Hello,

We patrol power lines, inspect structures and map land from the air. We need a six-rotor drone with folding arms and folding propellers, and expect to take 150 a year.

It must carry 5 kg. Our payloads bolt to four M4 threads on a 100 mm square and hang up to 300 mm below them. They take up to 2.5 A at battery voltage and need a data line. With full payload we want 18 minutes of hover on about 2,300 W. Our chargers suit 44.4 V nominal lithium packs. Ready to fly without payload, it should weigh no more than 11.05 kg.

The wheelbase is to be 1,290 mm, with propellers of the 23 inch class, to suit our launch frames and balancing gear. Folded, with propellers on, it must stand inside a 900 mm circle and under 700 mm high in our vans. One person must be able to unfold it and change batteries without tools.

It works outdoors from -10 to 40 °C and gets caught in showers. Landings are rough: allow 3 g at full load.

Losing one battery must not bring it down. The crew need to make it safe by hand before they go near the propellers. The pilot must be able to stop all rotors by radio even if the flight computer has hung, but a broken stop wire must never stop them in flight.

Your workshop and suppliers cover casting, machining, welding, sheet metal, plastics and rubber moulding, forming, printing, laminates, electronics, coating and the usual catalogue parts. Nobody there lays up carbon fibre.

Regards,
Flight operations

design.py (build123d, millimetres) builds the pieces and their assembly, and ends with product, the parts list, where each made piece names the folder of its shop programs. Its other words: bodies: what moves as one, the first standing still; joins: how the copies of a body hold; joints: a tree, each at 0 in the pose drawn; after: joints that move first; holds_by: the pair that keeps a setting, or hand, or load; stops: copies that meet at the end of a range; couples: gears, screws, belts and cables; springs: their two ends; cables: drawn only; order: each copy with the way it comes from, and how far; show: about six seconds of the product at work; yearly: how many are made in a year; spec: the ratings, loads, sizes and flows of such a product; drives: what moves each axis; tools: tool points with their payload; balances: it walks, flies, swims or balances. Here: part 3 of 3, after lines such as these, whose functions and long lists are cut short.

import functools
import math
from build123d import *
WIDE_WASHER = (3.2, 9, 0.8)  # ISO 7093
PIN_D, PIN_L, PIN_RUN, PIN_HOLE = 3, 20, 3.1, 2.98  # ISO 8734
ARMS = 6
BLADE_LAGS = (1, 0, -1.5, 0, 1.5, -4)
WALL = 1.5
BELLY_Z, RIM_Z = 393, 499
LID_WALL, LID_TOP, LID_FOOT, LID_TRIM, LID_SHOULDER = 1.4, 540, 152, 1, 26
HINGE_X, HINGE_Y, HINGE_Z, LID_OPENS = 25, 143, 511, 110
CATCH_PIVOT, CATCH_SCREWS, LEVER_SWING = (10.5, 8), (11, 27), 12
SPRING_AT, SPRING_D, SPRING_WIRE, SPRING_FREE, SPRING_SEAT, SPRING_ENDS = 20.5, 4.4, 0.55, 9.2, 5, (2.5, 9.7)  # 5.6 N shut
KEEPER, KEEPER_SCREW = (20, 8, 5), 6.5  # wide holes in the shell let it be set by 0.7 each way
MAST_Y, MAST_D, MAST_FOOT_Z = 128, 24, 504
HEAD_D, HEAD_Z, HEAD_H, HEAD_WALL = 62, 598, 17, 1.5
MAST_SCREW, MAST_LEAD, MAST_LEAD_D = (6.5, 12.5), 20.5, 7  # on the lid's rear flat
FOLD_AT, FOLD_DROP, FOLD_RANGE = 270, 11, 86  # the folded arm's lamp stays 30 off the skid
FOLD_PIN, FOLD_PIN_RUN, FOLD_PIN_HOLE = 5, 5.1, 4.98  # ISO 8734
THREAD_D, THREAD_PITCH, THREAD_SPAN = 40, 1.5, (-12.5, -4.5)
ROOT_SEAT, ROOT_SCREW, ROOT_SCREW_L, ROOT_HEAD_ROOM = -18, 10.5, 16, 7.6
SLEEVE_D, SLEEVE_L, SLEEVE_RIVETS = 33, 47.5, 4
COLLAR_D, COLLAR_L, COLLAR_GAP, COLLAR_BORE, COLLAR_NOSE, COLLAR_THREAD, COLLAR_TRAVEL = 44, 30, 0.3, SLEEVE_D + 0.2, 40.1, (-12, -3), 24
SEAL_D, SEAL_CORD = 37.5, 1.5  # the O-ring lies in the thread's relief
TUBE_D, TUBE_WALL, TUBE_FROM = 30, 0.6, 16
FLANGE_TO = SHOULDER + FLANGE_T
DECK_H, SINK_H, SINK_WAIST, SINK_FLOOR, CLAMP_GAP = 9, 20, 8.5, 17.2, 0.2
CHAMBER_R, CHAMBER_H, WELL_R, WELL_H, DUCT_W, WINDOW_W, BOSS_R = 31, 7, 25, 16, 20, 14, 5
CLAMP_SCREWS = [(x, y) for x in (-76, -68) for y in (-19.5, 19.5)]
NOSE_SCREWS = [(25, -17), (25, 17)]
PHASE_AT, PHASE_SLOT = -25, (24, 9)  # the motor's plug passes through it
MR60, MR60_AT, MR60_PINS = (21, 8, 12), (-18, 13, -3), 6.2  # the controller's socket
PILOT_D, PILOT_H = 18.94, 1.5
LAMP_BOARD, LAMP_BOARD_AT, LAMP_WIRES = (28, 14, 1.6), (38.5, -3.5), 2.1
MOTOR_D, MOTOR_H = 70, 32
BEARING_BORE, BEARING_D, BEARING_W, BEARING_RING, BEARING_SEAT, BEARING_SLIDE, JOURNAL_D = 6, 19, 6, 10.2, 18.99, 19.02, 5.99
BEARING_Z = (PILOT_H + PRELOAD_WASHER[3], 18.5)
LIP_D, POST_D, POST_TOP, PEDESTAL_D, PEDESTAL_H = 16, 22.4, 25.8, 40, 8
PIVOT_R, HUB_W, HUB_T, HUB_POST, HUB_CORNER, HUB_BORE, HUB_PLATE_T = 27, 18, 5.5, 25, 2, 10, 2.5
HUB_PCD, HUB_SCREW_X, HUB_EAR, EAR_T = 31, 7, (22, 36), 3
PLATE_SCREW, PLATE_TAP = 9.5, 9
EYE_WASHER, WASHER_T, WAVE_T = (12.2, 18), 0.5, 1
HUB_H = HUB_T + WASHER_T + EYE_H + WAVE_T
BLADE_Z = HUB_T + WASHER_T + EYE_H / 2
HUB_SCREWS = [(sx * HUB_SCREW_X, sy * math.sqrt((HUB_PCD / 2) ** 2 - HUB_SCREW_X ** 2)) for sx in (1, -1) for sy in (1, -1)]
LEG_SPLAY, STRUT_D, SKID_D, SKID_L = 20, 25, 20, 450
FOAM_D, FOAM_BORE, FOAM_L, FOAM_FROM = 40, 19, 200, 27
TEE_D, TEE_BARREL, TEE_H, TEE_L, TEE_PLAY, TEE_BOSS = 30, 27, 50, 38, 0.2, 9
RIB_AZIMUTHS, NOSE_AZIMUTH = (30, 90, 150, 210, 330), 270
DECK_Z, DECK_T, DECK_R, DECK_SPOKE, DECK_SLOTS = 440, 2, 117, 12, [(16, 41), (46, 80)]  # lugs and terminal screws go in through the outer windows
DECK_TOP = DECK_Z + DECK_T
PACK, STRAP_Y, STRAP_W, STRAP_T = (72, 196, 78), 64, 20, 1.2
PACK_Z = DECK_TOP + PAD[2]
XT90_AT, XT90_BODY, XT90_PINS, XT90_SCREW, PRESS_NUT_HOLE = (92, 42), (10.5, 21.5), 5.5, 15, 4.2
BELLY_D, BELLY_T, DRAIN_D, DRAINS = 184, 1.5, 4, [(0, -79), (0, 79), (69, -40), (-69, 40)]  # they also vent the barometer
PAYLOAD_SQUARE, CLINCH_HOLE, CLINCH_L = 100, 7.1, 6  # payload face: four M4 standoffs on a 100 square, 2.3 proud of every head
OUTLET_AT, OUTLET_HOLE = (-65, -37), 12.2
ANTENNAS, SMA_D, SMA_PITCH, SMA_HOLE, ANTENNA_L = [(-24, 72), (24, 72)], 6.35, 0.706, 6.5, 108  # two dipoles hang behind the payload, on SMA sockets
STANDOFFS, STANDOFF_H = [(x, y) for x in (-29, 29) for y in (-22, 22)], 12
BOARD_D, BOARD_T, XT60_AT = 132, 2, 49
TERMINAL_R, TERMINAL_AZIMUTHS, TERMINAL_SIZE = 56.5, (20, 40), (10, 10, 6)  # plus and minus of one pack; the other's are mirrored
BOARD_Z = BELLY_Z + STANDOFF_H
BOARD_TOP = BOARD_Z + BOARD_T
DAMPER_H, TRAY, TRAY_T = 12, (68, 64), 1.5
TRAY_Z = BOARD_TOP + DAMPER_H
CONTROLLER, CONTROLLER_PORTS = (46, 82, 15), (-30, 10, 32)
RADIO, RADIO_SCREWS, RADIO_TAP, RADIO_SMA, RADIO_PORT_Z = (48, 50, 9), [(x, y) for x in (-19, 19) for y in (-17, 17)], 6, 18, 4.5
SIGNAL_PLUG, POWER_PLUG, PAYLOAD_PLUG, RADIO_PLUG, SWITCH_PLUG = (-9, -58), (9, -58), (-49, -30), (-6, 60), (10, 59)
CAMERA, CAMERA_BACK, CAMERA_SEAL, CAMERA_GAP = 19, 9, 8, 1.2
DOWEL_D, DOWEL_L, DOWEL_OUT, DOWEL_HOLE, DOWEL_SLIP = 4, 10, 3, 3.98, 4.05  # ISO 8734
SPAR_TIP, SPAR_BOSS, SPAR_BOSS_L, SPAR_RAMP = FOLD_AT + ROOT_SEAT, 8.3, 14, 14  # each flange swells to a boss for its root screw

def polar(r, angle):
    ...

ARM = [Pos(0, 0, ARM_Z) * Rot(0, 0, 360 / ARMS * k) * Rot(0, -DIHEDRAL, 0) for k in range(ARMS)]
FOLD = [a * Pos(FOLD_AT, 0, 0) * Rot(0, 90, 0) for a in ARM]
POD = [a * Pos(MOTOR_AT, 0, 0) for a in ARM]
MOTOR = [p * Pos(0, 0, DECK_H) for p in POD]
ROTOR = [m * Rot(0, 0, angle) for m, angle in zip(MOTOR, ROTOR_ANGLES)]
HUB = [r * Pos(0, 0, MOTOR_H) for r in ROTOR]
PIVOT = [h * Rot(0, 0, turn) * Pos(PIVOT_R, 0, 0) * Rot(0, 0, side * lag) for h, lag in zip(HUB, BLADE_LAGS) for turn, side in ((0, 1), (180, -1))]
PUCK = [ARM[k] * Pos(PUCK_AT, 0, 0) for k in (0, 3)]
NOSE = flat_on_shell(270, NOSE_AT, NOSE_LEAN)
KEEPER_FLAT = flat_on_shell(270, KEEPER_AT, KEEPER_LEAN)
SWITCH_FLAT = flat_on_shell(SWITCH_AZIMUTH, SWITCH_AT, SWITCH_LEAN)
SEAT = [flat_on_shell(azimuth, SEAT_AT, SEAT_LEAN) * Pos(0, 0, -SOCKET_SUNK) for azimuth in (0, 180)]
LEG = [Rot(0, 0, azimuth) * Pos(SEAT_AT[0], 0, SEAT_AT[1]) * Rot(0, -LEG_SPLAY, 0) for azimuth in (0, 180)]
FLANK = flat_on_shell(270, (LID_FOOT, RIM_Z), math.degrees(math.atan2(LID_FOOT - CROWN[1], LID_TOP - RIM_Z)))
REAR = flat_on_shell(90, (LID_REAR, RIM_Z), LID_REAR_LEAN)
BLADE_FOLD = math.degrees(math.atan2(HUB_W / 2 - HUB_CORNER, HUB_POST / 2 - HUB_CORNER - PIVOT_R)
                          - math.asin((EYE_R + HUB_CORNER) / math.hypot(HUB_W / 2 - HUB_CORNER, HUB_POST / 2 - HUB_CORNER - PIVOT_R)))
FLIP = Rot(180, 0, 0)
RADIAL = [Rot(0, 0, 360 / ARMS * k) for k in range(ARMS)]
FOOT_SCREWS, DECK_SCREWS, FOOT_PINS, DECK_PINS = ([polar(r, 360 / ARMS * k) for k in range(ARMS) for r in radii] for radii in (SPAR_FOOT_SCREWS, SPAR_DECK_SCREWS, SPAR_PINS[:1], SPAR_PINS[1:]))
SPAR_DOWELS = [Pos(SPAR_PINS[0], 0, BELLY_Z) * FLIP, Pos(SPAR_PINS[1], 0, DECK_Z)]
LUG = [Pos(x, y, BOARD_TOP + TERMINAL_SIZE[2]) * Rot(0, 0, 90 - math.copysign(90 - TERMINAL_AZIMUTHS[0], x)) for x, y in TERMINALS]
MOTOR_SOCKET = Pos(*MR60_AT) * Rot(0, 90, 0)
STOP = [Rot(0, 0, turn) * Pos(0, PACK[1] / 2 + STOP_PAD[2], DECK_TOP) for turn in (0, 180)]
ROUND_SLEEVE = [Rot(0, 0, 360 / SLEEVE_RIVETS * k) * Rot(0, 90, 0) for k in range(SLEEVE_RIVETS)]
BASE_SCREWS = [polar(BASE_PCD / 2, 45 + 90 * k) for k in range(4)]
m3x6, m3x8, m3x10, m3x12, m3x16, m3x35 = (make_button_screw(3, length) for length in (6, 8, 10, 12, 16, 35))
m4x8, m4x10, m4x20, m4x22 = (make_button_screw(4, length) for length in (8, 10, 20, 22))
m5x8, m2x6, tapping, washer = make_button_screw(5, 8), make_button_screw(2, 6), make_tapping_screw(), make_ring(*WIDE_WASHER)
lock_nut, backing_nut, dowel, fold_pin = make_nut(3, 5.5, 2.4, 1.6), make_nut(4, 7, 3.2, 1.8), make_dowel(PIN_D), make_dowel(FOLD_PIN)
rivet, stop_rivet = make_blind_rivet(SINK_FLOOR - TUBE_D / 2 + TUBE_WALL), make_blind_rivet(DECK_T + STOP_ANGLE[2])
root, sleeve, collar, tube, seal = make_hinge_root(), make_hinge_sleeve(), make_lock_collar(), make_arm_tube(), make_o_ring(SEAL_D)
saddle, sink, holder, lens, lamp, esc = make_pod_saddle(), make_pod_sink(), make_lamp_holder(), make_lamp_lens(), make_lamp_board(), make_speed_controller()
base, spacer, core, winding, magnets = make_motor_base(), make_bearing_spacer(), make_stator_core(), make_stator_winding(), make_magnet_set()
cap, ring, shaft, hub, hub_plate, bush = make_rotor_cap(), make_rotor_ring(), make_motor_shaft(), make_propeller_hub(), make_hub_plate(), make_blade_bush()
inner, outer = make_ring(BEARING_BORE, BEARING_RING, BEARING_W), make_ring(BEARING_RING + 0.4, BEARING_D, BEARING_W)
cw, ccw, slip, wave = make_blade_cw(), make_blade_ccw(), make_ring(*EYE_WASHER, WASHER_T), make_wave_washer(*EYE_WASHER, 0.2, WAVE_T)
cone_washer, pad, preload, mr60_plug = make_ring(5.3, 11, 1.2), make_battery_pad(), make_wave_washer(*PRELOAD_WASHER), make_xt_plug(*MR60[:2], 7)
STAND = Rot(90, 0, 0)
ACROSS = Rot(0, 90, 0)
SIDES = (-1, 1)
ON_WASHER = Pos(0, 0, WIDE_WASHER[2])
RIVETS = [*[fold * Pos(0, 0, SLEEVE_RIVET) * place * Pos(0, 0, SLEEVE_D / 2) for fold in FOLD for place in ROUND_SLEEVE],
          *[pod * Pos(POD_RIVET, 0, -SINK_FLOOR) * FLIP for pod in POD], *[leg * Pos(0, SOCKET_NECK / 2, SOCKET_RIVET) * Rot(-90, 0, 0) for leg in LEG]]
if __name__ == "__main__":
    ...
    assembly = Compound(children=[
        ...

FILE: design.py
        *[fold * Pos(FOLD_DROP, PIN_L / 2, 0) * STAND * fold_pin for fold in FOLD],  # Fold pin
        *[fold * sleeve for fold in FOLD],  # Hinge sleeve
        *[fold * Pos(0, 0, (FLANGE_TO + THREAD_SPAN[0]) / 2) * seal for fold in FOLD],  # Collar seal
        *[fold * collar for fold in FOLD],  # Lock collar
        *[fold * Pos(0, 0, TUBE_FROM) * tube for fold in FOLD],  # Arm tube
        *[pod * sink for pod in POD],  # Pod sink
        *[place * rivet for place in RIVETS],  # Blind rivet
        *[pod * Pos(0, 0, -WELL_H) * esc for pod in POD],  # Speed controller
        *[pod * MOTOR_SOCKET * Pos(0, 0, MR60[2]) * mr60_plug for pod in POD],  # Motor plug
        *[pod * holder for pod in POD],  # Lamp holder
        *[pod * Pos(LAMP_BOARD_AT[0], 0, LAMP_BOARD_AT[1]) * ACROSS * Rot(0, 0, 90) * lamp for pod in POD],  # Lamp board
        *[pod * lens for pod in POD],  # Lamp lens
        *[pod * saddle for pod in POD],  # Pod saddle
        *[pod * Pos(x, y, DECK_H) * m3x16 for pod in POD for x, y in CLAMP_SCREWS],  # Clamp screw
        *[pod * Pos(x, y, -SINK_WAIST) * FLIP * m3x16 for pod in POD for x, y in NOSE_SCREWS],  # Pod screw
        *[pod * Pos(x, y, CHAMBER_H) * FLIP * m4x8 for pod in POD for x, y in BASE_SCREWS],  # Motor screw
        *[motor * base for motor in MOTOR],  # Motor base
        *[motor * Pos(0, 0, PEDESTAL_H) * core for motor in MOTOR],  # Stator core
        *[motor * Pos(0, 0, PEDESTAL_H) * winding for motor in MOTOR],  # Stator winding
        *[motor * Pos(0, 0, z) * outer for motor in MOTOR for z in BEARING_Z],  # Bearing outer ring
        *[motor * Pos(0, 0, z) * inner for motor in MOTOR for z in BEARING_Z],  # Bearing inner ring
        *[motor * Pos(0, 0, BEARING_Z[0] + BEARING_W) * spacer for motor in MOTOR],  # Bearing spacer
        *[motor * Pos(0, 0, PILOT_H) * preload for motor in MOTOR],  # Preload washer
        *[rotor * cap for rotor in ROTOR],  # Rotor cap
        *[rotor * ring for rotor in ROTOR],  # Rotor ring
        *[rotor * Pos(0, 0, PEDESTAL_H) * magnets for rotor in ROTOR],  # Magnet set
        *[rotor * shaft for rotor in ROTOR],  # Motor shaft
        *[rotor * Pos(0, 0, BEARING_Z[0]) * FLIP * washer for rotor in ROTOR],  # Shaft washer
        *[rotor * Pos(0, 0, BEARING_Z[0]) * FLIP * ON_WASHER * m3x6 for rotor in ROTOR],  # Shaft screw
        *[place * hub for place in HUB],  # Propeller hub
        *[place * Pos(x, y, EAR_T) * m3x8 for place in HUB for x, y in HUB_SCREWS],  # Hub screw
        *[place * Pos(0, 0, HUB_H) * hub_plate for place in HUB],  # Hub plate
        *[place * Pos(side * PLATE_SCREW, 0, HUB_H + HUB_PLATE_T) * m3x10 for place in HUB for side in SIDES],  # Plate screw
        *[pivot * Pos(0, 0, HUB_T) * bush for pivot in PIVOT],  # Blade bush
        *[pivot * Pos(0, 0, HUB_H + HUB_PLATE_T) * m4x22 for pivot in PIVOT],  # Blade bolt
        *[pivot * Pos(0, 0, HUB_T) * slip for pivot in PIVOT],  # Blade washer
        *[pivot * Pos(0, 0, HUB_H - WAVE_T) * wave for pivot in PIVOT],  # Blade spring washer
        *[pivot * Pos(0, 0, BLADE_Z) * cw for k, pivot in enumerate(PIVOT) if k // 2 % 2 == 0],  # Blade CW
        *[pivot * Pos(0, 0, BLADE_Z) * ccw for k, pivot in enumerate(PIVOT) if k // 2 % 2 == 1],  # Blade CCW
    ])


# ---------------------------------------------------------------- product

def spot(place, x=0, y=0, z=0):
    return [round(v, 3) for v in (place * Pos(x, y, z)).position]


def way(place, x=0, y=0, z=0):
    return [round(v, 6) for v in ((place * Pos(x, y, z)).position - place.position).normalized()]


def of_arm(piece, k, count=1):
    """The copies of a piece on arm k, which counts from 1."""
    return [f"{piece}-{(k - 1) * count + i + 1}" for i in range(count)]


def every(piece, count):
    return of_arm(piece, 1, count)


def put(copies, direction=None, travel=30, **more):
    return {"put": [copies] if isinstance(copies, str) else copies, **({"from": direction, "travel": travel} if direction else {}), **more}


def made(folder, material, finish, **more):
    return {"folder": folder, "material": material, "finish": finish, **more}


def bought(name, material, finish, grams, **more):
    return {"bought": name, "material": material, "finish": finish, "grams": grams, **more}


def screw(name):
    return {"bought": name, "finish": "stainless steel"}


def thread(male, d, pitch, start, end):
    return {"male": male, "d": d, "pitch": pitch, "from": start, "to": end}


def blades(k):
    return of_arm("Blade CW" if k % 2 else "Blade CCW", (k + 1) // 2, 2)


def rivet_in(piece, k):
    if piece == "Hinge sleeve":
        return of_arm("Blind rivet", k, SLEEVE_RIVETS)
    return of_arm("Blind rivet", (SLEEVE_RIVETS + (piece == "Leg socket")) * ARMS + k)


def arm_bodies(k):
    single = ("Hinge sleeve", "Arm tube", "Pod sink", "Speed controller", "Motor plug", "Lamp holder", "Lamp board", "Lamp lens", "Pod saddle",
              "Motor base", "Stator core", "Stator winding", "Preload washer")
    fixed = [*((p, 1) for p in single), ("Clamp screw", 4), ("Pod screw", 2), ("Motor screw", 4), ("Bearing outer ring", 2)]
    turning = [*((p, 1) for p in ("Rotor cap", "Rotor ring", "Magnet set", "Motor shaft", "Bearing spacer", "Shaft washer", "Shaft screw", "Propeller hub", "Hub plate")),
               ("Bearing inner ring", 2), ("Hub screw", 4), ("Plate screw", 2), ("Blade bush", 2), ("Blade bolt", 2), ("Blade washer", 2), ("Blade spring washer", 2)]
    return {f"arm {k}": [c for p, n in fixed for c in of_arm(p, k, n)] + rivet_in("Hinge sleeve", k) + rivet_in("Pod sink", k), f"collar {k}": [f"Lock collar-{k}"], f"rotor {k}": [c for p, n in turning for c in of_arm(p, k, n)],
            f"blade {k}a": blades(k)[:1], f"blade {k}b": blades(k)[1:]}


def arm_joins(k):
    pairs = [("Fold pin", "Hinge root", "press"), ("Arm tube", "Hinge sleeve", "glue"),
             ("Speed controller", "Pod sink", "glue"), ("Lamp board", "Lamp holder", "glue"), ("Lamp lens", "Lamp holder", "glue"),
             ("Stator core", "Motor base", "glue"), ("Rotor ring", "Rotor cap", "press"), ("Magnet set", "Rotor ring", "glue"), ("Magnet set", "Rotor cap", "glue"),
             ("Motor shaft", "Rotor cap", "press"), ("Arm plug", "Arm socket", "press"), ("Motor plug", "Speed controller", "press")]
    return [*([f"{a}-{k}", f"{b}-{k}", how] for a, b, how in pairs), [f"Hinge root-{k}", "Body shell-1", "glue"], *([dowel, f"Arm spar-{k}", "press"] for dowel in of_arm("Spar dowel", k, 2)),
            [f"Arm socket-{k}", "Power board-1", "solder"],
            *([rivet, f"{piece}-{k}", "stake"] for piece in ("Hinge sleeve", "Pod sink") for rivet in rivet_in(piece, k)), [f"Bearing outer ring-{2 * k}", f"Motor base-{k}", "press"]]


UNLOCKED = COLLAR_TRAVEL / THREAD_PITCH * 360


def arm_joints(k):
    # The collar turns and slides on the sleeve, between its barrel and its rivets. It stays put by the clamping force on its thread and shoulder, and by the O-ring's drag
    fold, motor, lag = FOLD[k - 1], MOTOR[k - 1], BLADE_LAGS[k - 1]
    return [{"name": f"fold {k}", "type": "hinge", "on": "frame", "moves": f"arm {k}", "at": spot(fold, FOLD_DROP), "axis": way(fold, y=1), "range": [0, FOLD_RANGE],
             "after": {f"collar {k}.turn": UNLOCKED, f"blade {k}a": 90 - lag, f"blade {k}b": lag - 90}, "holds_by": [f"Lock collar-{k}", f"Hinge root-{k}"]},
            {"name": f"collar {k}", "type": "turn-slide", "on": f"arm {k}", "moves": f"collar {k}", "at": spot(fold), "axis": way(fold, z=1),
             "range": {"slide": [0, COLLAR_TRAVEL], "turn": [0, UNLOCKED]}, "holds_by": [f"Collar seal-{k}", f"Lock collar-{k}"]},
            {"name": f"rotor {k}", "type": "hinge", "on": f"arm {k}", "moves": f"rotor {k}", "at": spot(motor, z=MOTOR_H / 2), "axis": way(motor, z=1)},
            *({"name": f"blade {k}{letter}", "type": "hinge", "on": f"rotor {k}", "moves": f"blade {k}{letter}", "at": spot(pivot, z=BLADE_Z), "axis": way(pivot, z=1),
               "range": [round(end * BLADE_FOLD - side * lag, 1) for end in (-1, 1)], "holds_by": [washer, blade]}
              for letter, side, pivot, washer, blade in zip("ab", (1, -1), PIVOT[2 * k - 2:], of_arm("Blade spring washer", k, 2), blades(k)))]


def arm_order(k):
    """Only the upper bearing is pressed, by its outer ring and before the shaft goes in. Bells are balanced, and blades are paired by their moment."""
    arm, fold = ARM[k - 1], FOLD[k - 1]
    up, down, out = way(arm, z=1), way(arm, z=-1), way(arm, x=1)
    one = lambda piece: f"{piece}-{k}"
    lower, upper = (list(rings) for rings in zip(of_arm("Bearing outer ring", k, 2), of_arm("Bearing inner ring", k, 2)))
    return [put(one("Hinge root"), out, 40), put(of_arm("Root screw", k, 2), out, 40), put(one("Collar seal"), out),
            {"group": f"bell {k}", "steps": [put(one("Rotor cap")), put(one("Motor shaft"), up, 40), put(one("Rotor ring"), down), put(one("Magnet set"), down)]},
            {"group": f"motor {k}", "steps": [put(one("Motor base")), put([one("Stator core"), one("Stator winding")], up), put(upper, down), put(f"@bell {k}", up, 40),
                                              put(one("Bearing spacer"), down), put(lower, down), put(one("Shaft washer"), down), put(one("Shaft screw"), down)]},
            {"group": f"saddle {k}", "steps": [put(one("Pod saddle")), put(one("Preload washer"), up), put(f"@motor {k}", up), put(of_arm("Motor screw", k, 4), down)]},
            {"group": f"lamp {k}", "steps": [put(one("Lamp holder")), put(one("Lamp board"), out), put(one("Lamp lens"), up)]},
            {"group": f"arm {k}", "steps": [put(one("Arm tube")), put(one("Pod sink"), down), put(rivet_in("Pod sink", k), down, 12), put(one("Speed controller"), up), put(f"@lamp {k}", up),
                                            put(one("Motor plug"), path=[[9 * v for v in out], [20 * v for v in up]]), put(f"@saddle {k}", up, 40),
                                            put(of_arm("Clamp screw", k, 4), up), put(of_arm("Pod screw", k, 2), down)]},
            put(one("Hinge sleeve"), out), put(one("Fold pin"), way(arm, y=1), 35), put(one("Lock collar"), out, 70), put(f"@arm {k}", out, 45),
            *(put(rivet, way(fold * place, z=1), 12) for rivet, place in zip(rivet_in("Hinge sleeve", k), ROUND_SLEEVE)),
            put(one("Propeller hub"), up), put(of_arm("Hub screw", k, 4), up), put(of_arm("Blade bush", k, 2), up), put(of_arm("Blade washer", k, 2), up),
            put(blades(k), up), put(of_arm("Blade spring washer", k, 2), up), put(one("Hub plate"), up), put(of_arm("Plate screw", k, 2), up), put(of_arm("Blade bolt", k, 2), up)]


def spar_order(k):
    """A spar goes in through the hatch and up its stub while the belly is open; it brings its dowels, and over a leg its backing."""
    arm, radial, leg = ARM[k - 1], RADIAL[k - 1], {1: 1, 4: 2}.get(k)
    steps = [put(f"Arm spar-{k}"), *(put(dowel, way(place, z=1), DOWEL_L) for dowel, place in zip(of_arm("Spar dowel", k, 2), SPAR_DOWELS))]
    if leg:
        seat = SEAT[leg - 1]
        steps += [put(f"Leg backing-{leg}", way(seat, z=1)), put(of_arm("Backing screw", leg, 2), way(seat, x=1)), put(of_arm("Backing nut", leg, 2), way(seat, x=-1))]
    way_in = [[-80 * v for v in way(arm, x=1)], spot(radial, -25, 0, 7), spot(radial, -38, 0, 12), [0, 0, 120]]
    return [{"group": f"spar {k}", "steps": steps}, put(f"@spar {k}", path=way_in)]


def plug_path(radial):
    """An arm's plug is reached through the nearest of the deck's windows that no strap crosses."""
    mouth, window = spot(radial, BOARD_D / 2 + 10), polar(sum(DECK_SLOTS[1]) / 2, 180 / ARMS)
    return [spot(radial, 10), [0, 0, 14], [*(math.copysign(to, at) - at for to, at in zip(window, mouth)), 0], [0, 0, 90]]


def leg_order(k):
    leg, seat = LEG[k - 1], SEAT[k - 1]
    one = lambda piece: f"{piece}-{k}"
    ends = (way(leg, y=-1), way(leg, y=1))
    return [put(one("Leg socket"), way(leg, z=-1), 30), put(of_arm("Leg screw", k, 4), way(seat, z=-1), 20),
            put(one("Leg strut"), way(leg, z=-1), 40), put(rivet_in("Leg socket", k), way(leg, y=1), 12), put(one("Skid tee"), way(leg, z=-1), 45), put(one("Skid"), ends[0], SKID_L / 2 + TEE_L),
            put(of_arm("Tee bolt", k, 2), way(leg, x=1), 40), put(of_arm("Tee nut", k, 2), way(leg, x=-1)),
            *(put(copy, end, travel) for piece, travel in (("Skid sleeve", FOAM_L + 10), ("Skid plug", 20)) for copy, end in zip(of_arm(piece, k, 2), ends))]

def lead(d, colour, *points):
    """points: body, place, position there, heading there."""
    return {"d": d, "finish": f"{colour} rubber", "through": [[body, spot(place, *at), way(place, *heading)] for body, place, at, heading in points]}


def arm_cables(k):
    """The loom passes on the spar's hollow side, so that its plug can be drawn out through the root; it snakes in the tube to give 25 of slack to the fold.
    The phase leads go round the pod in a loop, long enough to be plugged in with the saddle lifted off."""
    radial, arm, pod, name = RADIAL[k - 1], ARM[k - 1], POD[k - 1], f"arm {k}"
    loom = [lead(d, colour, ("frame", radial, (XT60_AT + 24.5, y, BOARD_TOP + 4.1), (1, 0, 0)), ("frame", radial, (88, y - 11, 414), (1, -1, 0.5)), ("frame", radial, (110, y - 20, 428 + up), (1, 0, 0.7)),
                 ("frame", radial, (136, y - 19, 450 + up), (1, 0.1, 0.8)), ("frame", arm, (190, aside, up - 1), (1, 0.05, 0.1)), ("frame", arm, (SPAR_TIP, aside, up), (1, 0, 0)),
                 (name, arm, (FOLD_AT + 28, y, up), (1, 0, 0)), *((name, arm, (FOLD_AT + 72 + 36 * wave, y, -8 * (-1) ** wave), (1, 0, 0)) for wave in range(6)),
                 (name, pod, (-80, y, -1), (1, 0, 0)), (name, pod, (-20, y - 5, -4), (1, 0, 0)))
            for d, colour, y, aside, up in ((4, "red", -3.6, -10.4, 0), (2, "white", 0, -8.3, 3), (4, "black", 3.6, -6.2, 0))]
    mouth = MR60_AT[0] + MR60[2] + 7
    phases = [lead(3.5, "black", (name, pod, (mouth, MR60_AT[1] + MR60_PINS * n, MR60_AT[2]), (1, 0, 0)), (name, pod, (17 + 3.6 * n, 0, 1.5), (0, -1, 0.1)), (name, pod, (2, -15 - 3.6 * n, 2), (-1, 0, 0)),
                   (name, pod, (-13, -5 - 4.5 * n, 2), (-1, 0.7, 0)), (name, pod, (PHASE_AT, -3.6 * n, DECK_H + PEDESTAL_H - 3), (0, 0, 1))) for n in (-1, 0, 1)]
    lamp = [lead(1.2, colour, (name, pod, (22, y * 2, -4.5), (1, 0, 0)), (name, pod, (LAMP_BOARD_AT[0], y, LAMP_BOARD_AT[1]), (1, 0, 0))) for colour, y in (("red", -LAMP_WIRES), ("black", LAMP_WIRES))]
    return loom + phases + lamp


def body_cables():
    here = Pos(0, 0, 0)
    at = lambda x, y, z, *heading: ("frame", here, (x, y, z), heading)
    top, low, port = DECK_TOP + 25, DECK_TOP - 8, TRAY_Z + TRAY_T + 9
    x, y = XT90_AT
    half, front, radio, under = CONTROLLER[0] / 2 + 1.5, -CONTROLLER[1] / 2 - 1.5, RADIO[1] / 2 + 1.5, BELLY_Z + RADIO_PORT_Z
    fore, _, aft = CONTROLLER_PORTS
    poles = [(side, colour, y + dy) for side in (-1, 1) for colour, dy in (("red", -XT90_PINS), ("black", XT90_PINS))]
    cables = [lead(5.5, colour, at(side * PACK[0], pin, top + 36, side, 0, 0), at(side * x, pin, top, 0, 0, -1)) for side, colour, pin in poles]
    cables += [lead(5.5, colour, at(side * x, pin, low, 0, 0, -1), ("frame", lug, (19, 0, 3.5), (-1, 0, 0))) for (side, colour, pin), lug in zip(poles, LUG)]
    cables += [lead(3, colour, at(*plug, BOARD_TOP + 2, 0, -1, 0), at(plug[0], plug[1] - 11, BOARD_TOP + 12, 0, 0, 1), at(plug[0], plug[1], port, 0, 1, 0), at(plug[0], front, port, 0, 1, 0))
               for colour, plug in (("white", SIGNAL_PLUG), ("red", POWER_PLUG))]
    outlet = BELLY_Z - BELLY_T + 13
    cables += [lead(2.5, "red", at(*PAYLOAD_PLUG, BOARD_TOP, 0, 0, 1), at(-58, -33, BOARD_TOP + 17, -2, -0.7, 0), at(OUTLET_AT[0] - 2, OUTLET_AT[1] + 1, outlet, 0, 0, -1)),
               lead(2.5, "grey", at(OUTLET_AT[0] + 1, OUTLET_AT[1] - 2, outlet, 0, 0, 1), at(-46, -34, port, 1, 0.3, 0), at(-half, fore, port, 1, 0, 0)),
               lead(2.2, "red", at(RADIO_PLUG[0], RADIO_PLUG[1] - 4, BOARD_TOP + 3.5, 0, 1, 0), at(RADIO_PLUG[0], 66, BOARD_TOP + 4.5, 0, 1, 0), at(RADIO_PLUG[0], 74, BOARD_Z - 1, 0, 0, -1),
                    at(RADIO_PLUG[0], 66, under - 1, 0, -1, 0), at(RADIO_PLUG[0], radio, under, 0, -1, 0)),
               lead(2, "grey", at(0, -front, port, 0, 1, 0), at(2, 76, BOARD_TOP + 4, 0, 0, -1), at(3, 62, under, 0, -1, 0), at(-RADIO_PLUG[0], radio, under, 0, -1, 0)),
               lead(2.4, "grey", ("frame", SWITCH_FLAT, (0, 0, -24), (0, 0, -1)), at(13, 122, 450, 0, 0, -1), at(12, 106, 424, -0.1, -1, -0.5), at(*SWITCH_PLUG, BOARD_TOP + 2, 0, -1, 0)),
               lead(2.5, "black", ("frame", NOSE, (6, -CAMERA / 2, -CAMERA_BACK - 11), (0, -1, 0)), at(8, -126, 432, 0, 1, -2), at(14, -100, 427, 0.5, 1, 0), at(40, -50, 431, 0.1, 1, 0), at(half, fore, port, -1, 0, 0)),
               lead(3, "black", ("lid", here, (0, MAST_Y, HEAD_Z - 2), (0, 0, -1)), ("lid", here, (0, MAST_Y, 545), (0, 0, -1)), ("lid", REAR, (0, MAST_LEAD, -1), (0, 0, -1)),
                    ("lid", here, (-9, 110, 500), (-1, -0.3, -1.2)), at(-30, 109, 480, -0.2, 0.3, -1), at(-16, 126, 446, 0, 0, -1), at(-16, 108, 429, -0.3, -1, 0), at(-34, 66, 432, -0.1, -1, 0),
                    at(-36, aft + 11, port, 0, -1, 0), at(-half, aft, port, 1, 0, 0))]
    cables += [lead(1.8, "black", at(x, y - 8, under, 0, -1, 0), at(math.copysign(RADIO_SMA, x), radio + 1.5, under, 0, -1, 0)) for x, y in ANTENNAS]
    return cables


def lid_lanyard():
    """Taut as the hinges stop, it takes a hand's push off the limp formed lid; shut, it lies on the packs."""
    here, top = Pos(0, 0, 0), PACK_Z + PACK[2] + 3
    return lead(1.2, "black", ("lid", FLANK, (0, CATCH_SCREWS[1] + WIDE_WASHER[1] / 2, -LID_WALL - 1), (0, 1, -0.5)), ("lid", here, (-10, -90, top + 2), (0, 1, 0)), ("frame", here, (-10, 74, top), (0, 1, 0)),
                ("frame", here, (0, 84, top), (1, 0, 0)), ("frame", here, (10, 74, top), (0, -1, 0)), ("frame", here, (10, -96, top), (0, -1, 0)),
                ("frame", here, (10, -134, 496), (0, -1, -1)), ("frame", KEEPER_FLAT, (KEEPER_SCREW + 3.5, 0, -WALL - WIDE_WASHER[2]), (0, 0, 1)))


EACH = range(1, ARMS + 1)
ABOVE, BELOW = [0, 0, 1], [0, 0, -1]
ALLOY, HARD_ALLOY, PLATE = "aluminium 6061-T6", "aluminium 7075-T6", "phenolic laminate"
BLACK, RED, WHITE = "black anodised", "#9c1020 paint", "white paint"
STATOR = "wound stator 62 x 15, 24 slots, 180 rpm/V, 60 A"
SPIN = lambda turns: {f"rotor {k}": turns * 360 * (-1) ** k for k in EACH}

product = {
    "name": "Hexacopter, 1290 mm wheelbase",
    "yearly": 150,
    "pieces": {
        "Body shell": made("body_shell", "PA6", WHITE),
        "Lid": made("lid", "PC", WHITE),
        "Hatch gasket": made("hatch_gasket", "foam", "black foam"),
        "Wall bracket": made("wall_bracket", PLATE, "black plastic"),
        "Nose bracket": made("nose_bracket", PLATE, "black plastic"),
        "Arm spar": made("arm_spar", HARD_ALLOY, BLACK),
        "Battery deck": made("battery_deck", ALLOY, BLACK),
        "Battery stop": made("battery_stop", ALLOY, "aluminium"),
        "Battery pad": made("battery_pad", "foam", "black foam"),
        "Stop pad": made("stop_pad", "foam", "black foam"),
        "Avionics tray": made("avionics_tray", PLATE, "black plastic"),
        "Belly plate": made("belly_plate", ALLOY, BLACK),
        "Power board": made("power_board", "FR4", "green"),
        "Camera bracket": made("camera_bracket", "PA12", "black plastic"),
        "Antenna puck": made("antenna_puck", "PA12", WHITE),
        "Antenna mast": made("antenna_mast", "PA12", WHITE),
        "Antenna cap": made("antenna_cap", "PA12", WHITE),
        "Hinge post": made("hinge_post", ALLOY, RED),
        "Hinge leaf": made("hinge_leaf", ALLOY, RED),
        "Latch base": made("latch_base", ALLOY, RED),
        "Latch lever": made("latch_lever", ALLOY, RED),
        "Latch keeper": made("latch_keeper", ALLOY, RED),
        "Latch spring": made("latch_spring", "stainless steel 304", "stainless steel"),
        "Leg socket": made("leg_socket", ALLOY, BLACK),
        "Leg backing": made("leg_backing", ALLOY, "aluminium"),
        "Leg strut": made("leg_strut", HARD_ALLOY, BLACK),
        "Skid tee": made("skid_tee", "PA12", "black plastic"),
        "Skid": made("skid", HARD_ALLOY, BLACK),
        "Skid sleeve": made("skid_sleeve", "foam", "black foam"),
        "Hinge root": made("hinge_root", HARD_ALLOY, BLACK, threads=[thread(True, THREAD_D, THREAD_PITCH, [0, 0, THREAD_SPAN[1]], [0, 0, THREAD_SPAN[0]])]),
        "Hinge sleeve": made("hinge_sleeve", HARD_ALLOY, BLACK),
        "Lock collar": made("lock_collar", HARD_ALLOY, BLACK, threads=[thread(False, THREAD_D, THREAD_PITCH, [0, 0, COLLAR_THREAD[0]], [0, 0, COLLAR_THREAD[1]])]),
        "Arm tube": made("arm_tube", HARD_ALLOY, WHITE),
        "Pod saddle": made("pod_saddle", ALLOY, BLACK),
        "Pod sink": made("pod_sink", ALLOY, BLACK),
        "Lamp holder": made("lamp_holder", "PA12", "black plastic"),
        "Lamp board": made("lamp_board", "FR4", "white"),
        "Lamp lens": made("lamp_lens", "PC", "#55585c plastic"),  # smoked and translucent
        "Motor base": made("motor_base", ALLOY, BLACK),
        "Bearing spacer": made("bearing_spacer", ALLOY, "aluminium"),
        "Rotor cap": made("rotor_cap", HARD_ALLOY, BLACK),
        "Rotor ring": made("rotor_ring", "mild steel S235", "black paint"),
        "Motor shaft": made("motor_shaft", "stainless steel 420", "stainless steel"),
        "Propeller hub": made("propeller_hub", HARD_ALLOY, BLACK),
        "Hub plate": made("hub_plate", HARD_ALLOY, BLACK),
        "Blade bush": made("blade_bush", HARD_ALLOY, "dark grey anodised"),
        "Blade CW": made("blade_cw", "PA6-GF30", "#26272b plastic"),
        "Blade CCW": made("blade_ccw", "PA6-GF30", "#26272b plastic"),
        "Stator core": bought(STATOR, "laminated silicon steel", "steel", 115),
        "Stator winding": bought(STATOR, "enamelled copper", "copper", 58),
        "Magnet set": bought("outrunner rotor magnet set, 28 neodymium arc magnets 15 x 2 in a cage", "neodymium", "nickel", 37),
        "Bearing inner ring": {"bought": "BEARING 626"},
        "Bearing outer ring": {"bought": "BEARING 626"},
        "Speed controller": bought("potted brushless speed controller, 12S, 80 A, governed to 6,300 rpm, with MR60 socket and 12 V lamp output", "potted circuit board", "black plastic", 45),
        "Motor plug": bought("MR60 cable plug, 3 poles, 60 A", "nylon and brass", "yellow plastic", 4),
        "Preload washer": bought("wave spring washer for bearing 626, 18.6 x 15.3 x 0.25, 25 N", "spring steel", "bright steel", 0.172, flexible=True),
        "Blade bolt": {"bought": "ISO7380 M4x22", "finish": "blackened steel"},  # class 10.9
        "Root screw": {"bought": f"ISO4762 M4x{ROOT_SCREW_L}", "finish": "zinc steel"},  # class 10.9
        "Blade washer": bought("ptfe washer 12.2 x 18 x 0.5", "PTFE", "white plastic", 0.15),
        "Blade spring washer": bought("wave spring washer 12 x 18 x 0.2, for 12 mm shaft, 25 N", "spring steel", "bright steel", 0.216, flexible=True),
        **{f"{name} washer": bought("large washer ISO7093 M3, 9 x 0.8", "steel", "zinc steel", 0.35) for name in ("Shaft", "Post", "Keeper", "Leaf", "Latch")},
        "Terminal washer": bought("conical spring washer DIN 6796 M5, 11 x 1.2, drawn flat", "spring steel", "zinc steel", 0.7),
        "Camera seal": {"bought": f"ORING {CAMERA_SEAL}x{SEAL_CORD}"},
        "Collar seal": {"bought": f"ORING {SEAL_D}x{SEAL_CORD}"},
        **{name: bought(f"hardened dowel pin {PIN_D} m6 x {PIN_L}, steel, ISO 8734", "hardened steel, 60 HRC", "ground steel", 1.11) for name in ("Lid pin", "Latch pin")},
        "Fold pin": bought(f"hardened dowel pin {FOLD_PIN} m6 x {PIN_L}, steel, ISO 8734", "hardened steel, 60 HRC", "ground steel", 3.08),
        "Spar dowel": bought(f"hardened dowel pin {DOWEL_D} m6 x {DOWEL_L}, steel, ISO 8734", "hardened steel, 60 HRC", "ground steel", 0.99),
        **{name: bought("pull rivet ISO 15977 3 x 6", "aluminium AlMg3.5", "aluminium", 0.3, set=True) for name in ("Blind rivet", "Stop rivet")},
        # Every screw in tapped metal is set with medium thread locker, but for the terminal screws and the latch screws:
        # these pass through the polycarbonate lid, which liquid locker cracks, and have a dry nylon patch
        **{name: screw("ISO7380 M3x6") for name in ("Tray screw", "Keeper screw", "Latch screw", "Shaft screw", "Belly screw", "Radio screw")},
        **{name: screw("ISO7380 M3x8") for name in ("Socket screw", "Hub screw")},
        **{name: screw("ISO7380 M3x10") for name in ("Leaf screw", "Plate screw")},
        **{name: screw("ISO7380 M3x16") for name in ("Clamp screw", "Pod screw")},
        "Post screw": screw("ISO7380 M3x12"),
        "Tee bolt": screw("ISO7380 M3x35"),
        **{name: screw("ISO7380 M4x8") for name in ("Spar screw", "Deck screw", "Motor screw")},
        "Backing screw": screw("ISO7380 M4x20"),
        "Backing nut": screw("ISO10511 M4"),
        "Leg screw": screw("ISO7380 M4x10"),
        "Terminal screw": screw("ISO7380 M5x8"),
        "Camera screw": screw("ISO7045 M2x6"),
        "Mast screw": screw("TAPPING 2.9x9.5"),
        **{name: screw("ISO10511 M3") for name in ("Post nut", "Leaf nut", "Tee nut")},
        "Payload nut": {"bought": f"STANDOFF M4x{CLINCH_L}"},
        "Socket nut": {"bought": "CLINCH M3"},
        "Standoff": bought(f"brass pillar M3 x {STANDOFF_H}, tapped through", "brass", "brass", 2, threads=[thread(False, 3, 0.5, [0, 0, 0], [0, 0, 5]), thread(False, 3, 0.5, [0, 0, STANDOFF_H], [0, 0, 5])]),
        "Damper": bought("vibration mount 8 x 12, M3 stud and tapped hole", "steel and silicone", "black", 1.6, threads=[thread(True, 3, 0.5, [0, 0, 0], [0, 0, -6]), thread(False, 3, 0.5, [0, 0, DAMPER_H], [0, 0, DAMPER_H - 5])]),
        "Arm socket": bought("XT60I board socket, 60 A, with signal pin", "nylon and brass", "yellow plastic", 4),
        "Arm plug": bought("XT60I cable plug, 60 A, with signal pin", "nylon and brass", "yellow plastic", 3.5),
        "Battery socket": bought("XT90 panel socket, 90 A, 180 A peak", "nylon and brass", "yellow plastic", 10),
        "Battery plug": bought("XT90-S anti-spark cable plug, 90 A, 180 A peak", "nylon and brass", "yellow plastic", 8),
        "Power terminal": bought("board power terminal REDCUBE 74650195, M5, 85 A", "brass", "tin", 4.5, threads=[thread(False, 5, 0.8, [0, 0, TERMINAL_SIZE[2]], [0, 0, 0])]),
        "Cable lug": bought("crimp cable lug M5, 10 mm2", "copper", "tin", 3),
        "Payload socket": bought("round panel socket M12x1, 6 poles, 125 V, 3 A", "zinc alloy", "nickel", 7, threads=[thread(True, 12, 1, [0, 0, 9], [0, 0, 0])]),
        "Payload socket nut": bought("panel nut M12x1", "brass", "nickel", 1.2, threads=[thread(False, 12, 1, [0, 0, 0], [0, 0, 2.5])]),
        "Arming switch": bought("latching push switch, M12 bush, sunk button, IP67, gold changeover contact, 30 V, 1 A", "stainless steel", "stainless steel", 7, threads=[thread(True, 12, 0.75, [0, 0, 0], [0, 0, -10])]),
        "Switch nut": bought("thin nut M12x0.75", "brass", "nickel", 1, threads=[thread(False, 12, 0.75, [0, 0, 0], [0, 0, 2])]),
        "Flight controller": bought("flight controller with gyros, accelerometers and barometer, 5 V 2.5 W", "aluminium case", "dark grey paint", 75),
        "Radio": bought("control and video radio with stop output, cooled through its base, 2.4 GHz, 12 V 5 W", "aluminium case", "black anodised", 45,
                        threads=[thread(False, 3, 0.5, [x, y, 0], [x, y, RADIO_TAP]) for x, y in RADIO_SCREWS]),
        "Radio antenna": bought("dipole antenna with SMA plug, 2.4 GHz", "brass in a rubber sleeve", "black rubber", 8, threads=[thread(False, SMA_D, SMA_PITCH, [0, 0, 0], [0, 0, -5])]),
        "Antenna socket": bought("angled SMA bulkhead socket on a coaxial lead", "brass", "gold", 3, threads=[thread(True, SMA_D, SMA_PITCH, [0, 0, 0], [0, 0, -10])]),
        "Antenna nut": bought("SMA panel nut 1/4-36", "brass", "gold", 0.4, threads=[thread(False, SMA_D, SMA_PITCH, [0, 0, 0], [0, 0, 2])]),
        "Satellite receiver": bought("satellite receiver with compass and patch antenna, 5 V 0.5 W", "circuit board", "green", 30),
        "Camera": bought("pilot's camera, 19 mm, 5 V 1 W", "plastic case", "black plastic", 9, threads=[thread(False, 2, 0.4, [s * CAMERA / 2, 0, -CAMERA_BACK - 6], [s * (CAMERA / 2 - 4.5), 0, -CAMERA_BACK - 6]) for s in (-1, 1)]),
        "Battery pack": bought("lithium polymer battery pack 12S, 44.4 V, 11 Ah, 25 C, with protection board, 80 A slow fuse and thermistor", "pouch cells", "dark grey plastic", 2500),
        "Battery strap": bought("hook-and-loop strap with buckle, 20 x 650", "webbing", "black fabric", 12, flexible=True),
        "Skid plug": bought("ribbed end plug for thin-walled tube, 20 x 0.5 to 1", "polyethylene", "black plastic", 1.5),
    },
    "bodies": {
        "frame": ["Body shell-1"],
        "lid": ["Lid-1", "Latch base-1", "Latch pin-1", "Latch spring-1", "Antenna mast-1", "Antenna cap-1", "Satellite receiver-1", *every("Hinge leaf", 2), *every("Leaf screw", 4), *every("Leaf nut", 4),
                *every("Leaf washer", 4), *every("Latch washer", 2),
                *every("Lid pin", 2), *every("Latch screw", 2), *every("Mast screw", 2)],
        "latch": ["Latch lever-1"],
        **{name: copies for k in EACH for name, copies in arm_bodies(k).items()},
    },
    "joins": [
        *([c, "Body shell-1", "glue"] for c in (*every("Wall bracket", 5), "Nose bracket-1", "Belly plate-1", "Hatch gasket-1", "Camera bracket-1", *every("Antenna puck", 2))),
        *([c, plate, "press"] for nut, count, plate in (("Payload nut", 4, "Belly plate-1"), ("Socket nut", 4, "Battery deck-1")) for c in every(nut, count)),
        ["Flight controller-1", "Avionics tray-1", "glue"],  # on foam tape, which peels off for a change
        ["Latch pin-1", "Latch base-1", "press"], ["Satellite receiver-1", "Antenna mast-1", "glue"], ["Antenna cap-1", "Antenna mast-1", "glue"],
        *([f"{a}-{k}", f"{b}-{k}", how] for k in (1, 2) for a, b, how in (("Battery plug", "Battery socket", "press"), ("Lid pin", "Hinge leaf", "press"), ("Leg strut", "Leg socket", "glue"))),
        *([rivet_in("Leg socket", k)[0], f"Leg socket-{k}", "stake"] for k in (1, 2)), *([c, "Battery deck-1", "stake"] for c in every("Stop rivet", 4)),
        *([c, "Power board-1", "solder"] for c in every("Power terminal", 4)), *([c, "Battery deck-1", "glue"] for c in every("Battery pad", 2)),
        *([pad, stop, "glue"] for pad, stop in zip(every("Stop pad", 2), every("Battery stop", 2))),
        *([strap, other, "tie"] for strap in every("Battery strap", 2) for other in ("Battery deck-1", *every("Battery pack", 2))),  # closed by hook and loop
        *([c, f"Skid-{k}", "press"] for k in (1, 2) for piece in ("Skid sleeve", "Skid plug") for c in of_arm(piece, k, 2)),
        *(join for k in EACH for join in arm_joins(k)),
    ],
    "joints": [
        *(joint for k in EACH for joint in arm_joints(k)),
        {"name": "lid", "type": "hinge", "on": "frame", "moves": "lid", "at": [0, HINGE_Y, HINGE_Z], "axis": [-1, 0, 0], "range": [0, LID_OPENS], "after": {"latch": LEVER_SWING}, "holds_by": "hand"},
        {"name": "latch", "type": "hinge", "on": "lid", "moves": "latch", "at": spot(FLANK, 0, *CATCH_PIVOT), "axis": [-1, 0, 0], "range": [0, LEVER_SWING]},
    ],
    "stops": [
        {"joint": "lid", "at": 0, "between": ["Lid-1", "Body shell-1"]}, {"joint": "lid", "at": LID_OPENS, "between": ["Hinge leaf-1", "Hinge post-1"]},
        *({"joint": "latch", "at": at, "between": ["Latch lever-1", "Latch base-1"]} for at in (0, LEVER_SWING)),
        *({"joint": f"fold {k}", "at": at, "between": [f"Hinge sleeve-{k}", f"Hinge root-{k}"]} for k in EACH for at in (0, FOLD_RANGE)),
        *({"joint": f"collar {k}.slide", "at": at, "between": [f"Lock collar-{k}", stop]} for k in EACH for at, stop in ((0, f"Hinge sleeve-{k}"), (COLLAR_TRAVEL, rivet_in("Hinge sleeve", k)[0]))),
    ],
    "couples": [{"follows": f"collar {k}.slide", "drive": f"collar {k}.turn", "ratio": THREAD_PITCH / 360, "between": [f"Lock collar-{k}", f"Hinge root-{k}"]} for k in EACH],
    "springs": [{"copy": "Latch spring-1", "from": ["lid", spot(FLANK, 0, SPRING_AT, SPRING_ENDS[0])], "to": ["latch", spot(FLANK, 0, SPRING_AT, SPRING_ENDS[1])]}],
    # 180 rpm/V gives 0.053 N m/A. Hovering with payload takes 0.9 N m at 3,700 rpm; 1.3 N m gives 4.8 kg of thrust, and 3 N m at 57 A would give 11 kg at 6,800 rpm on 44.4 V.
    # Each controller's governor holds 6,300 rpm as its limit, on a full pack too; that takes 2.6 N m and 49 A, and gives 9.4 kg
    "drives": [{"joint": f"rotor {k}", "by": [f"Stator core-{k}", f"Magnet set-{k}"], "rated": 1.3, "peak": 3, "speed": 6300 * 6, "brake": False} for k in EACH],
    "tools": [{"on": "Belly plate-1", "at": [0, 0, BELLY_Z - CLINCH_L], "payload_kg": 5}],
    "balances": True,
    # Rails: 44.4 V from two 12S packs side by side (51 A in all, hovering with payload). Each has its own 80 A slow fuse, XT90 plug (90 A), which isolates it,
    #   8 AWG leads, pair of 85 A terminals and bank of shunts; either alone carries a hover. The flight controller holds the sum to 150 A by the shunts' signal,
    #   which is 75 A a side: 9.4 kg from any two rotors, or 5.9 kg from all six. When either pack stops delivering, it holds the other to 75 A. The packs last about 36 minutes empty and 22 with payload.
    #   5 V 3 A and 12 V 3 A come from the board's two step-down converters; the payload has 44.4 V behind a 3 A fuse, and CAN and video by a lead to the flight controller.
    # Motors: each has its 80 A controller in the pod, fed by two 12 AWG leads and a pulse lead from an XT60I socket. Three 14 AWG phase leads (25 A rated, 57 A peak)
    #   run from its MR60 plug up to the stator. No brakes or encoders.
    # Lamps: 12 V 25 mA from each controller, by a pair of leads.
    # Flight controller: 5 V with the two currents' and the voltage's signals by one lead, its six pulse outputs and four readings of the stop circuit by a second;
    #   it feeds and reads receiver, compass and camera by their leads.
    # Radio: 12 V and the stop line by one lead from the board, a data lead to the flight controller, and a coaxial lead to each dipole.
    # Stop: the pulses pass a gate on the power board, which two latches hold open. The arming switch in the rear wall, by its three-core lead, or the radio's stop line shuts it
    #   whatever the flight controller does, and all six controllers cut their motors. Only a closed contact or a driven line sets a latch: an open one stops nothing in flight,
    #   and the flight controller, which sees it, lands and won't take off. A stop is held until the switch is set to safe.
    #   The switch only enables: the pilot starts and stops the rotors by radio, from outside their ring.
    "cables": [*(cable for k in EACH for cable in arm_cables(k)), *body_cables(), lid_lanyard()],
    "order": [
        put("Body shell-1"),
        *(put(c, path=[[*polar(-40, azimuth), 0], [0, 0, 120]]) for c, azimuth in zip((*every("Wall bracket", 5), "Nose bracket-1"), (*RIB_AZIMUTHS, NOSE_AZIMUTH))),
        *(step for k in EACH for step in spar_order(k)),
        {"group": "belly", "steps": [put("Belly plate-1"), put(every("Payload nut", 4), ABOVE)]},
        put("@belly", BELOW), put(every("Spar screw", len(FOOT_SCREWS)), BELOW), put(every("Standoff", 4), ABOVE), put(every("Belly screw", 4), BELOW),
        put("Payload socket-1", BELOW), put("Payload socket nut-1", ABOVE), put(every("Antenna socket", 2), ABOVE), put(every("Antenna nut", 2), BELOW),
        put("Arming switch-1", way(SWITCH_FLAT, z=1)), put("Switch nut-1", path=[[30 * v for v in way(SWITCH_FLAT, z=-1)], [0, -25, 0], [0, 0, 70]]),
        *(step for k in (1, 2) for step in leg_order(k)),
        put("Radio-1", ABOVE, 110), put(every("Radio screw", len(RADIO_SCREWS)), BELOW),
        {"group": "board", "steps": [put("Power board-1"), put(every("Arm socket", ARMS), ABOVE), put(every("Power terminal", 4), ABOVE)]},
        put("@board", ABOVE, 110), put(every("Damper", 4), ABOVE), put("Avionics tray-1", ABOVE, 90), put(every("Tray screw", 4), ABOVE),
        put("Flight controller-1", ABOVE, 90), put(every("Radio antenna", 2), BELOW),
        {"group": "camera", "steps": [put("Camera bracket-1"), put("Camera-1", way(NOSE, z=-1)), put("Camera screw-1", [-1, 0, 0]), put("Camera screw-2", [1, 0, 0]),
                                      put("Camera seal-1", way(NOSE, z=1))]},
        put("@camera", way(NOSE, z=-1), 40),
        *(put(f"Antenna puck-{k}", way(place, z=1)) for k, place in zip((1, 2), PUCK)),
        put(every("Hinge post", 2), ABOVE), put(every("Post screw", 4), ABOVE),
        *(put(every(piece, 4), path=[[0, 0, -9], [0, -35, 0], [0, 0, 70]]) for piece in ("Post washer", "Post nut")),
        put("Latch keeper-1", way(KEEPER_FLAT, z=1)), put("Hatch gasket-1", ABOVE),
        *(put(every(piece, 2), path=[[7 * v for v in way(KEEPER_FLAT, z=-1)], [0, 25, 0], [0, 0, 70]]) for piece in ("Keeper washer", "Keeper screw")),
        {"group": "deck", "steps": [put("Battery deck-1"), put(every("Socket nut", 4), BELOW), put(every("Battery stop", 2), ABOVE), put(every("Stop rivet", 4), ABOVE),
                                    *(put(pad, way(place, y=-1), 10) for pad, place in zip(every("Stop pad", 2), STOP)),
                                    put(every("Battery socket", 2), ABOVE), put(every("Socket screw", 4), ABOVE), put(every("Battery strap", 2), in_place="threaded")]},
        put("@deck", ABOVE, 90), put(every("Deck screw", len(DECK_SCREWS)), ABOVE),
        # The lugs come with the deck, on their sockets' leads, and are screwed down through its windows
        *(put(every(piece, 4), ABOVE, 45) for piece in ("Cable lug", "Terminal washer", "Terminal screw")),
        # Only now that both plates are tight on the spars' dowels are the roots screwed on and bonded; the arms are plugged in through the deck's windows
        *(step for k in EACH for step in arm_order(k)),
        *(put(f"Arm plug-{k}", path=plug_path(RADIAL[k - 1])) for k in EACH), put(every("Battery pad", 2), ABOVE, 70),
        put("Battery pack-1", ABOVE, 110), put("Battery pack-2", ABOVE, 110), put(every("Battery plug", 2), ABOVE),
        {"group": "lid", "steps": [
            put("Lid-1"), put(every("Hinge leaf", 2), way(REAR, z=1)), put(every("Leaf screw", 4), way(REAR, z=1)), put(every("Leaf washer", 4), way(REAR, z=-1), 10), put(every("Leaf nut", 4), way(REAR, z=-1), 10),
            put("Latch base-1", way(FLANK, z=1)), put(every("Latch washer", 2), way(FLANK, z=-1), 10), put(every("Latch screw", 2), way(FLANK, z=-1), 10), put("Latch spring-1", way(FLANK, z=1)),
            put("Antenna mast-1", way(REAR, z=1)), put(every("Mast screw", 2), way(REAR, z=-1), 15), put("Satellite receiver-1", ABOVE), put("Antenna cap-1", ABOVE)]},
        put("@lid", ABOVE, 60), put("Lid pin-1", [-1, 0, 0]), put("Lid pin-2", [1, 0, 0]), put("Latch lever-1", way(KEEPER_FLAT, z=1)), put("Latch pin-1", [1, 0, 0]),
    ],
    "show": [
        {"move": SPIN(1), "seconds": 1}, {"move": SPIN(7), "seconds": 2.5, "steady": True}, {"move": SPIN(8), "seconds": 0.8},
        {"move": {"latch": LEVER_SWING}, "seconds": 0.2}, {"move": {"lid": LID_OPENS}, "seconds": 0.9},
        {"move": {name: value for k in EACH for name, value in arm_joints(k)[0]["after"].items()}, "seconds": 1}, {"move": {f"fold {k}": FOLD_RANGE for k in EACH}, "seconds": 1.2},
    ],
    "spec": {"grams": 11050, "volts": 44.4, "watts": 2300},
}
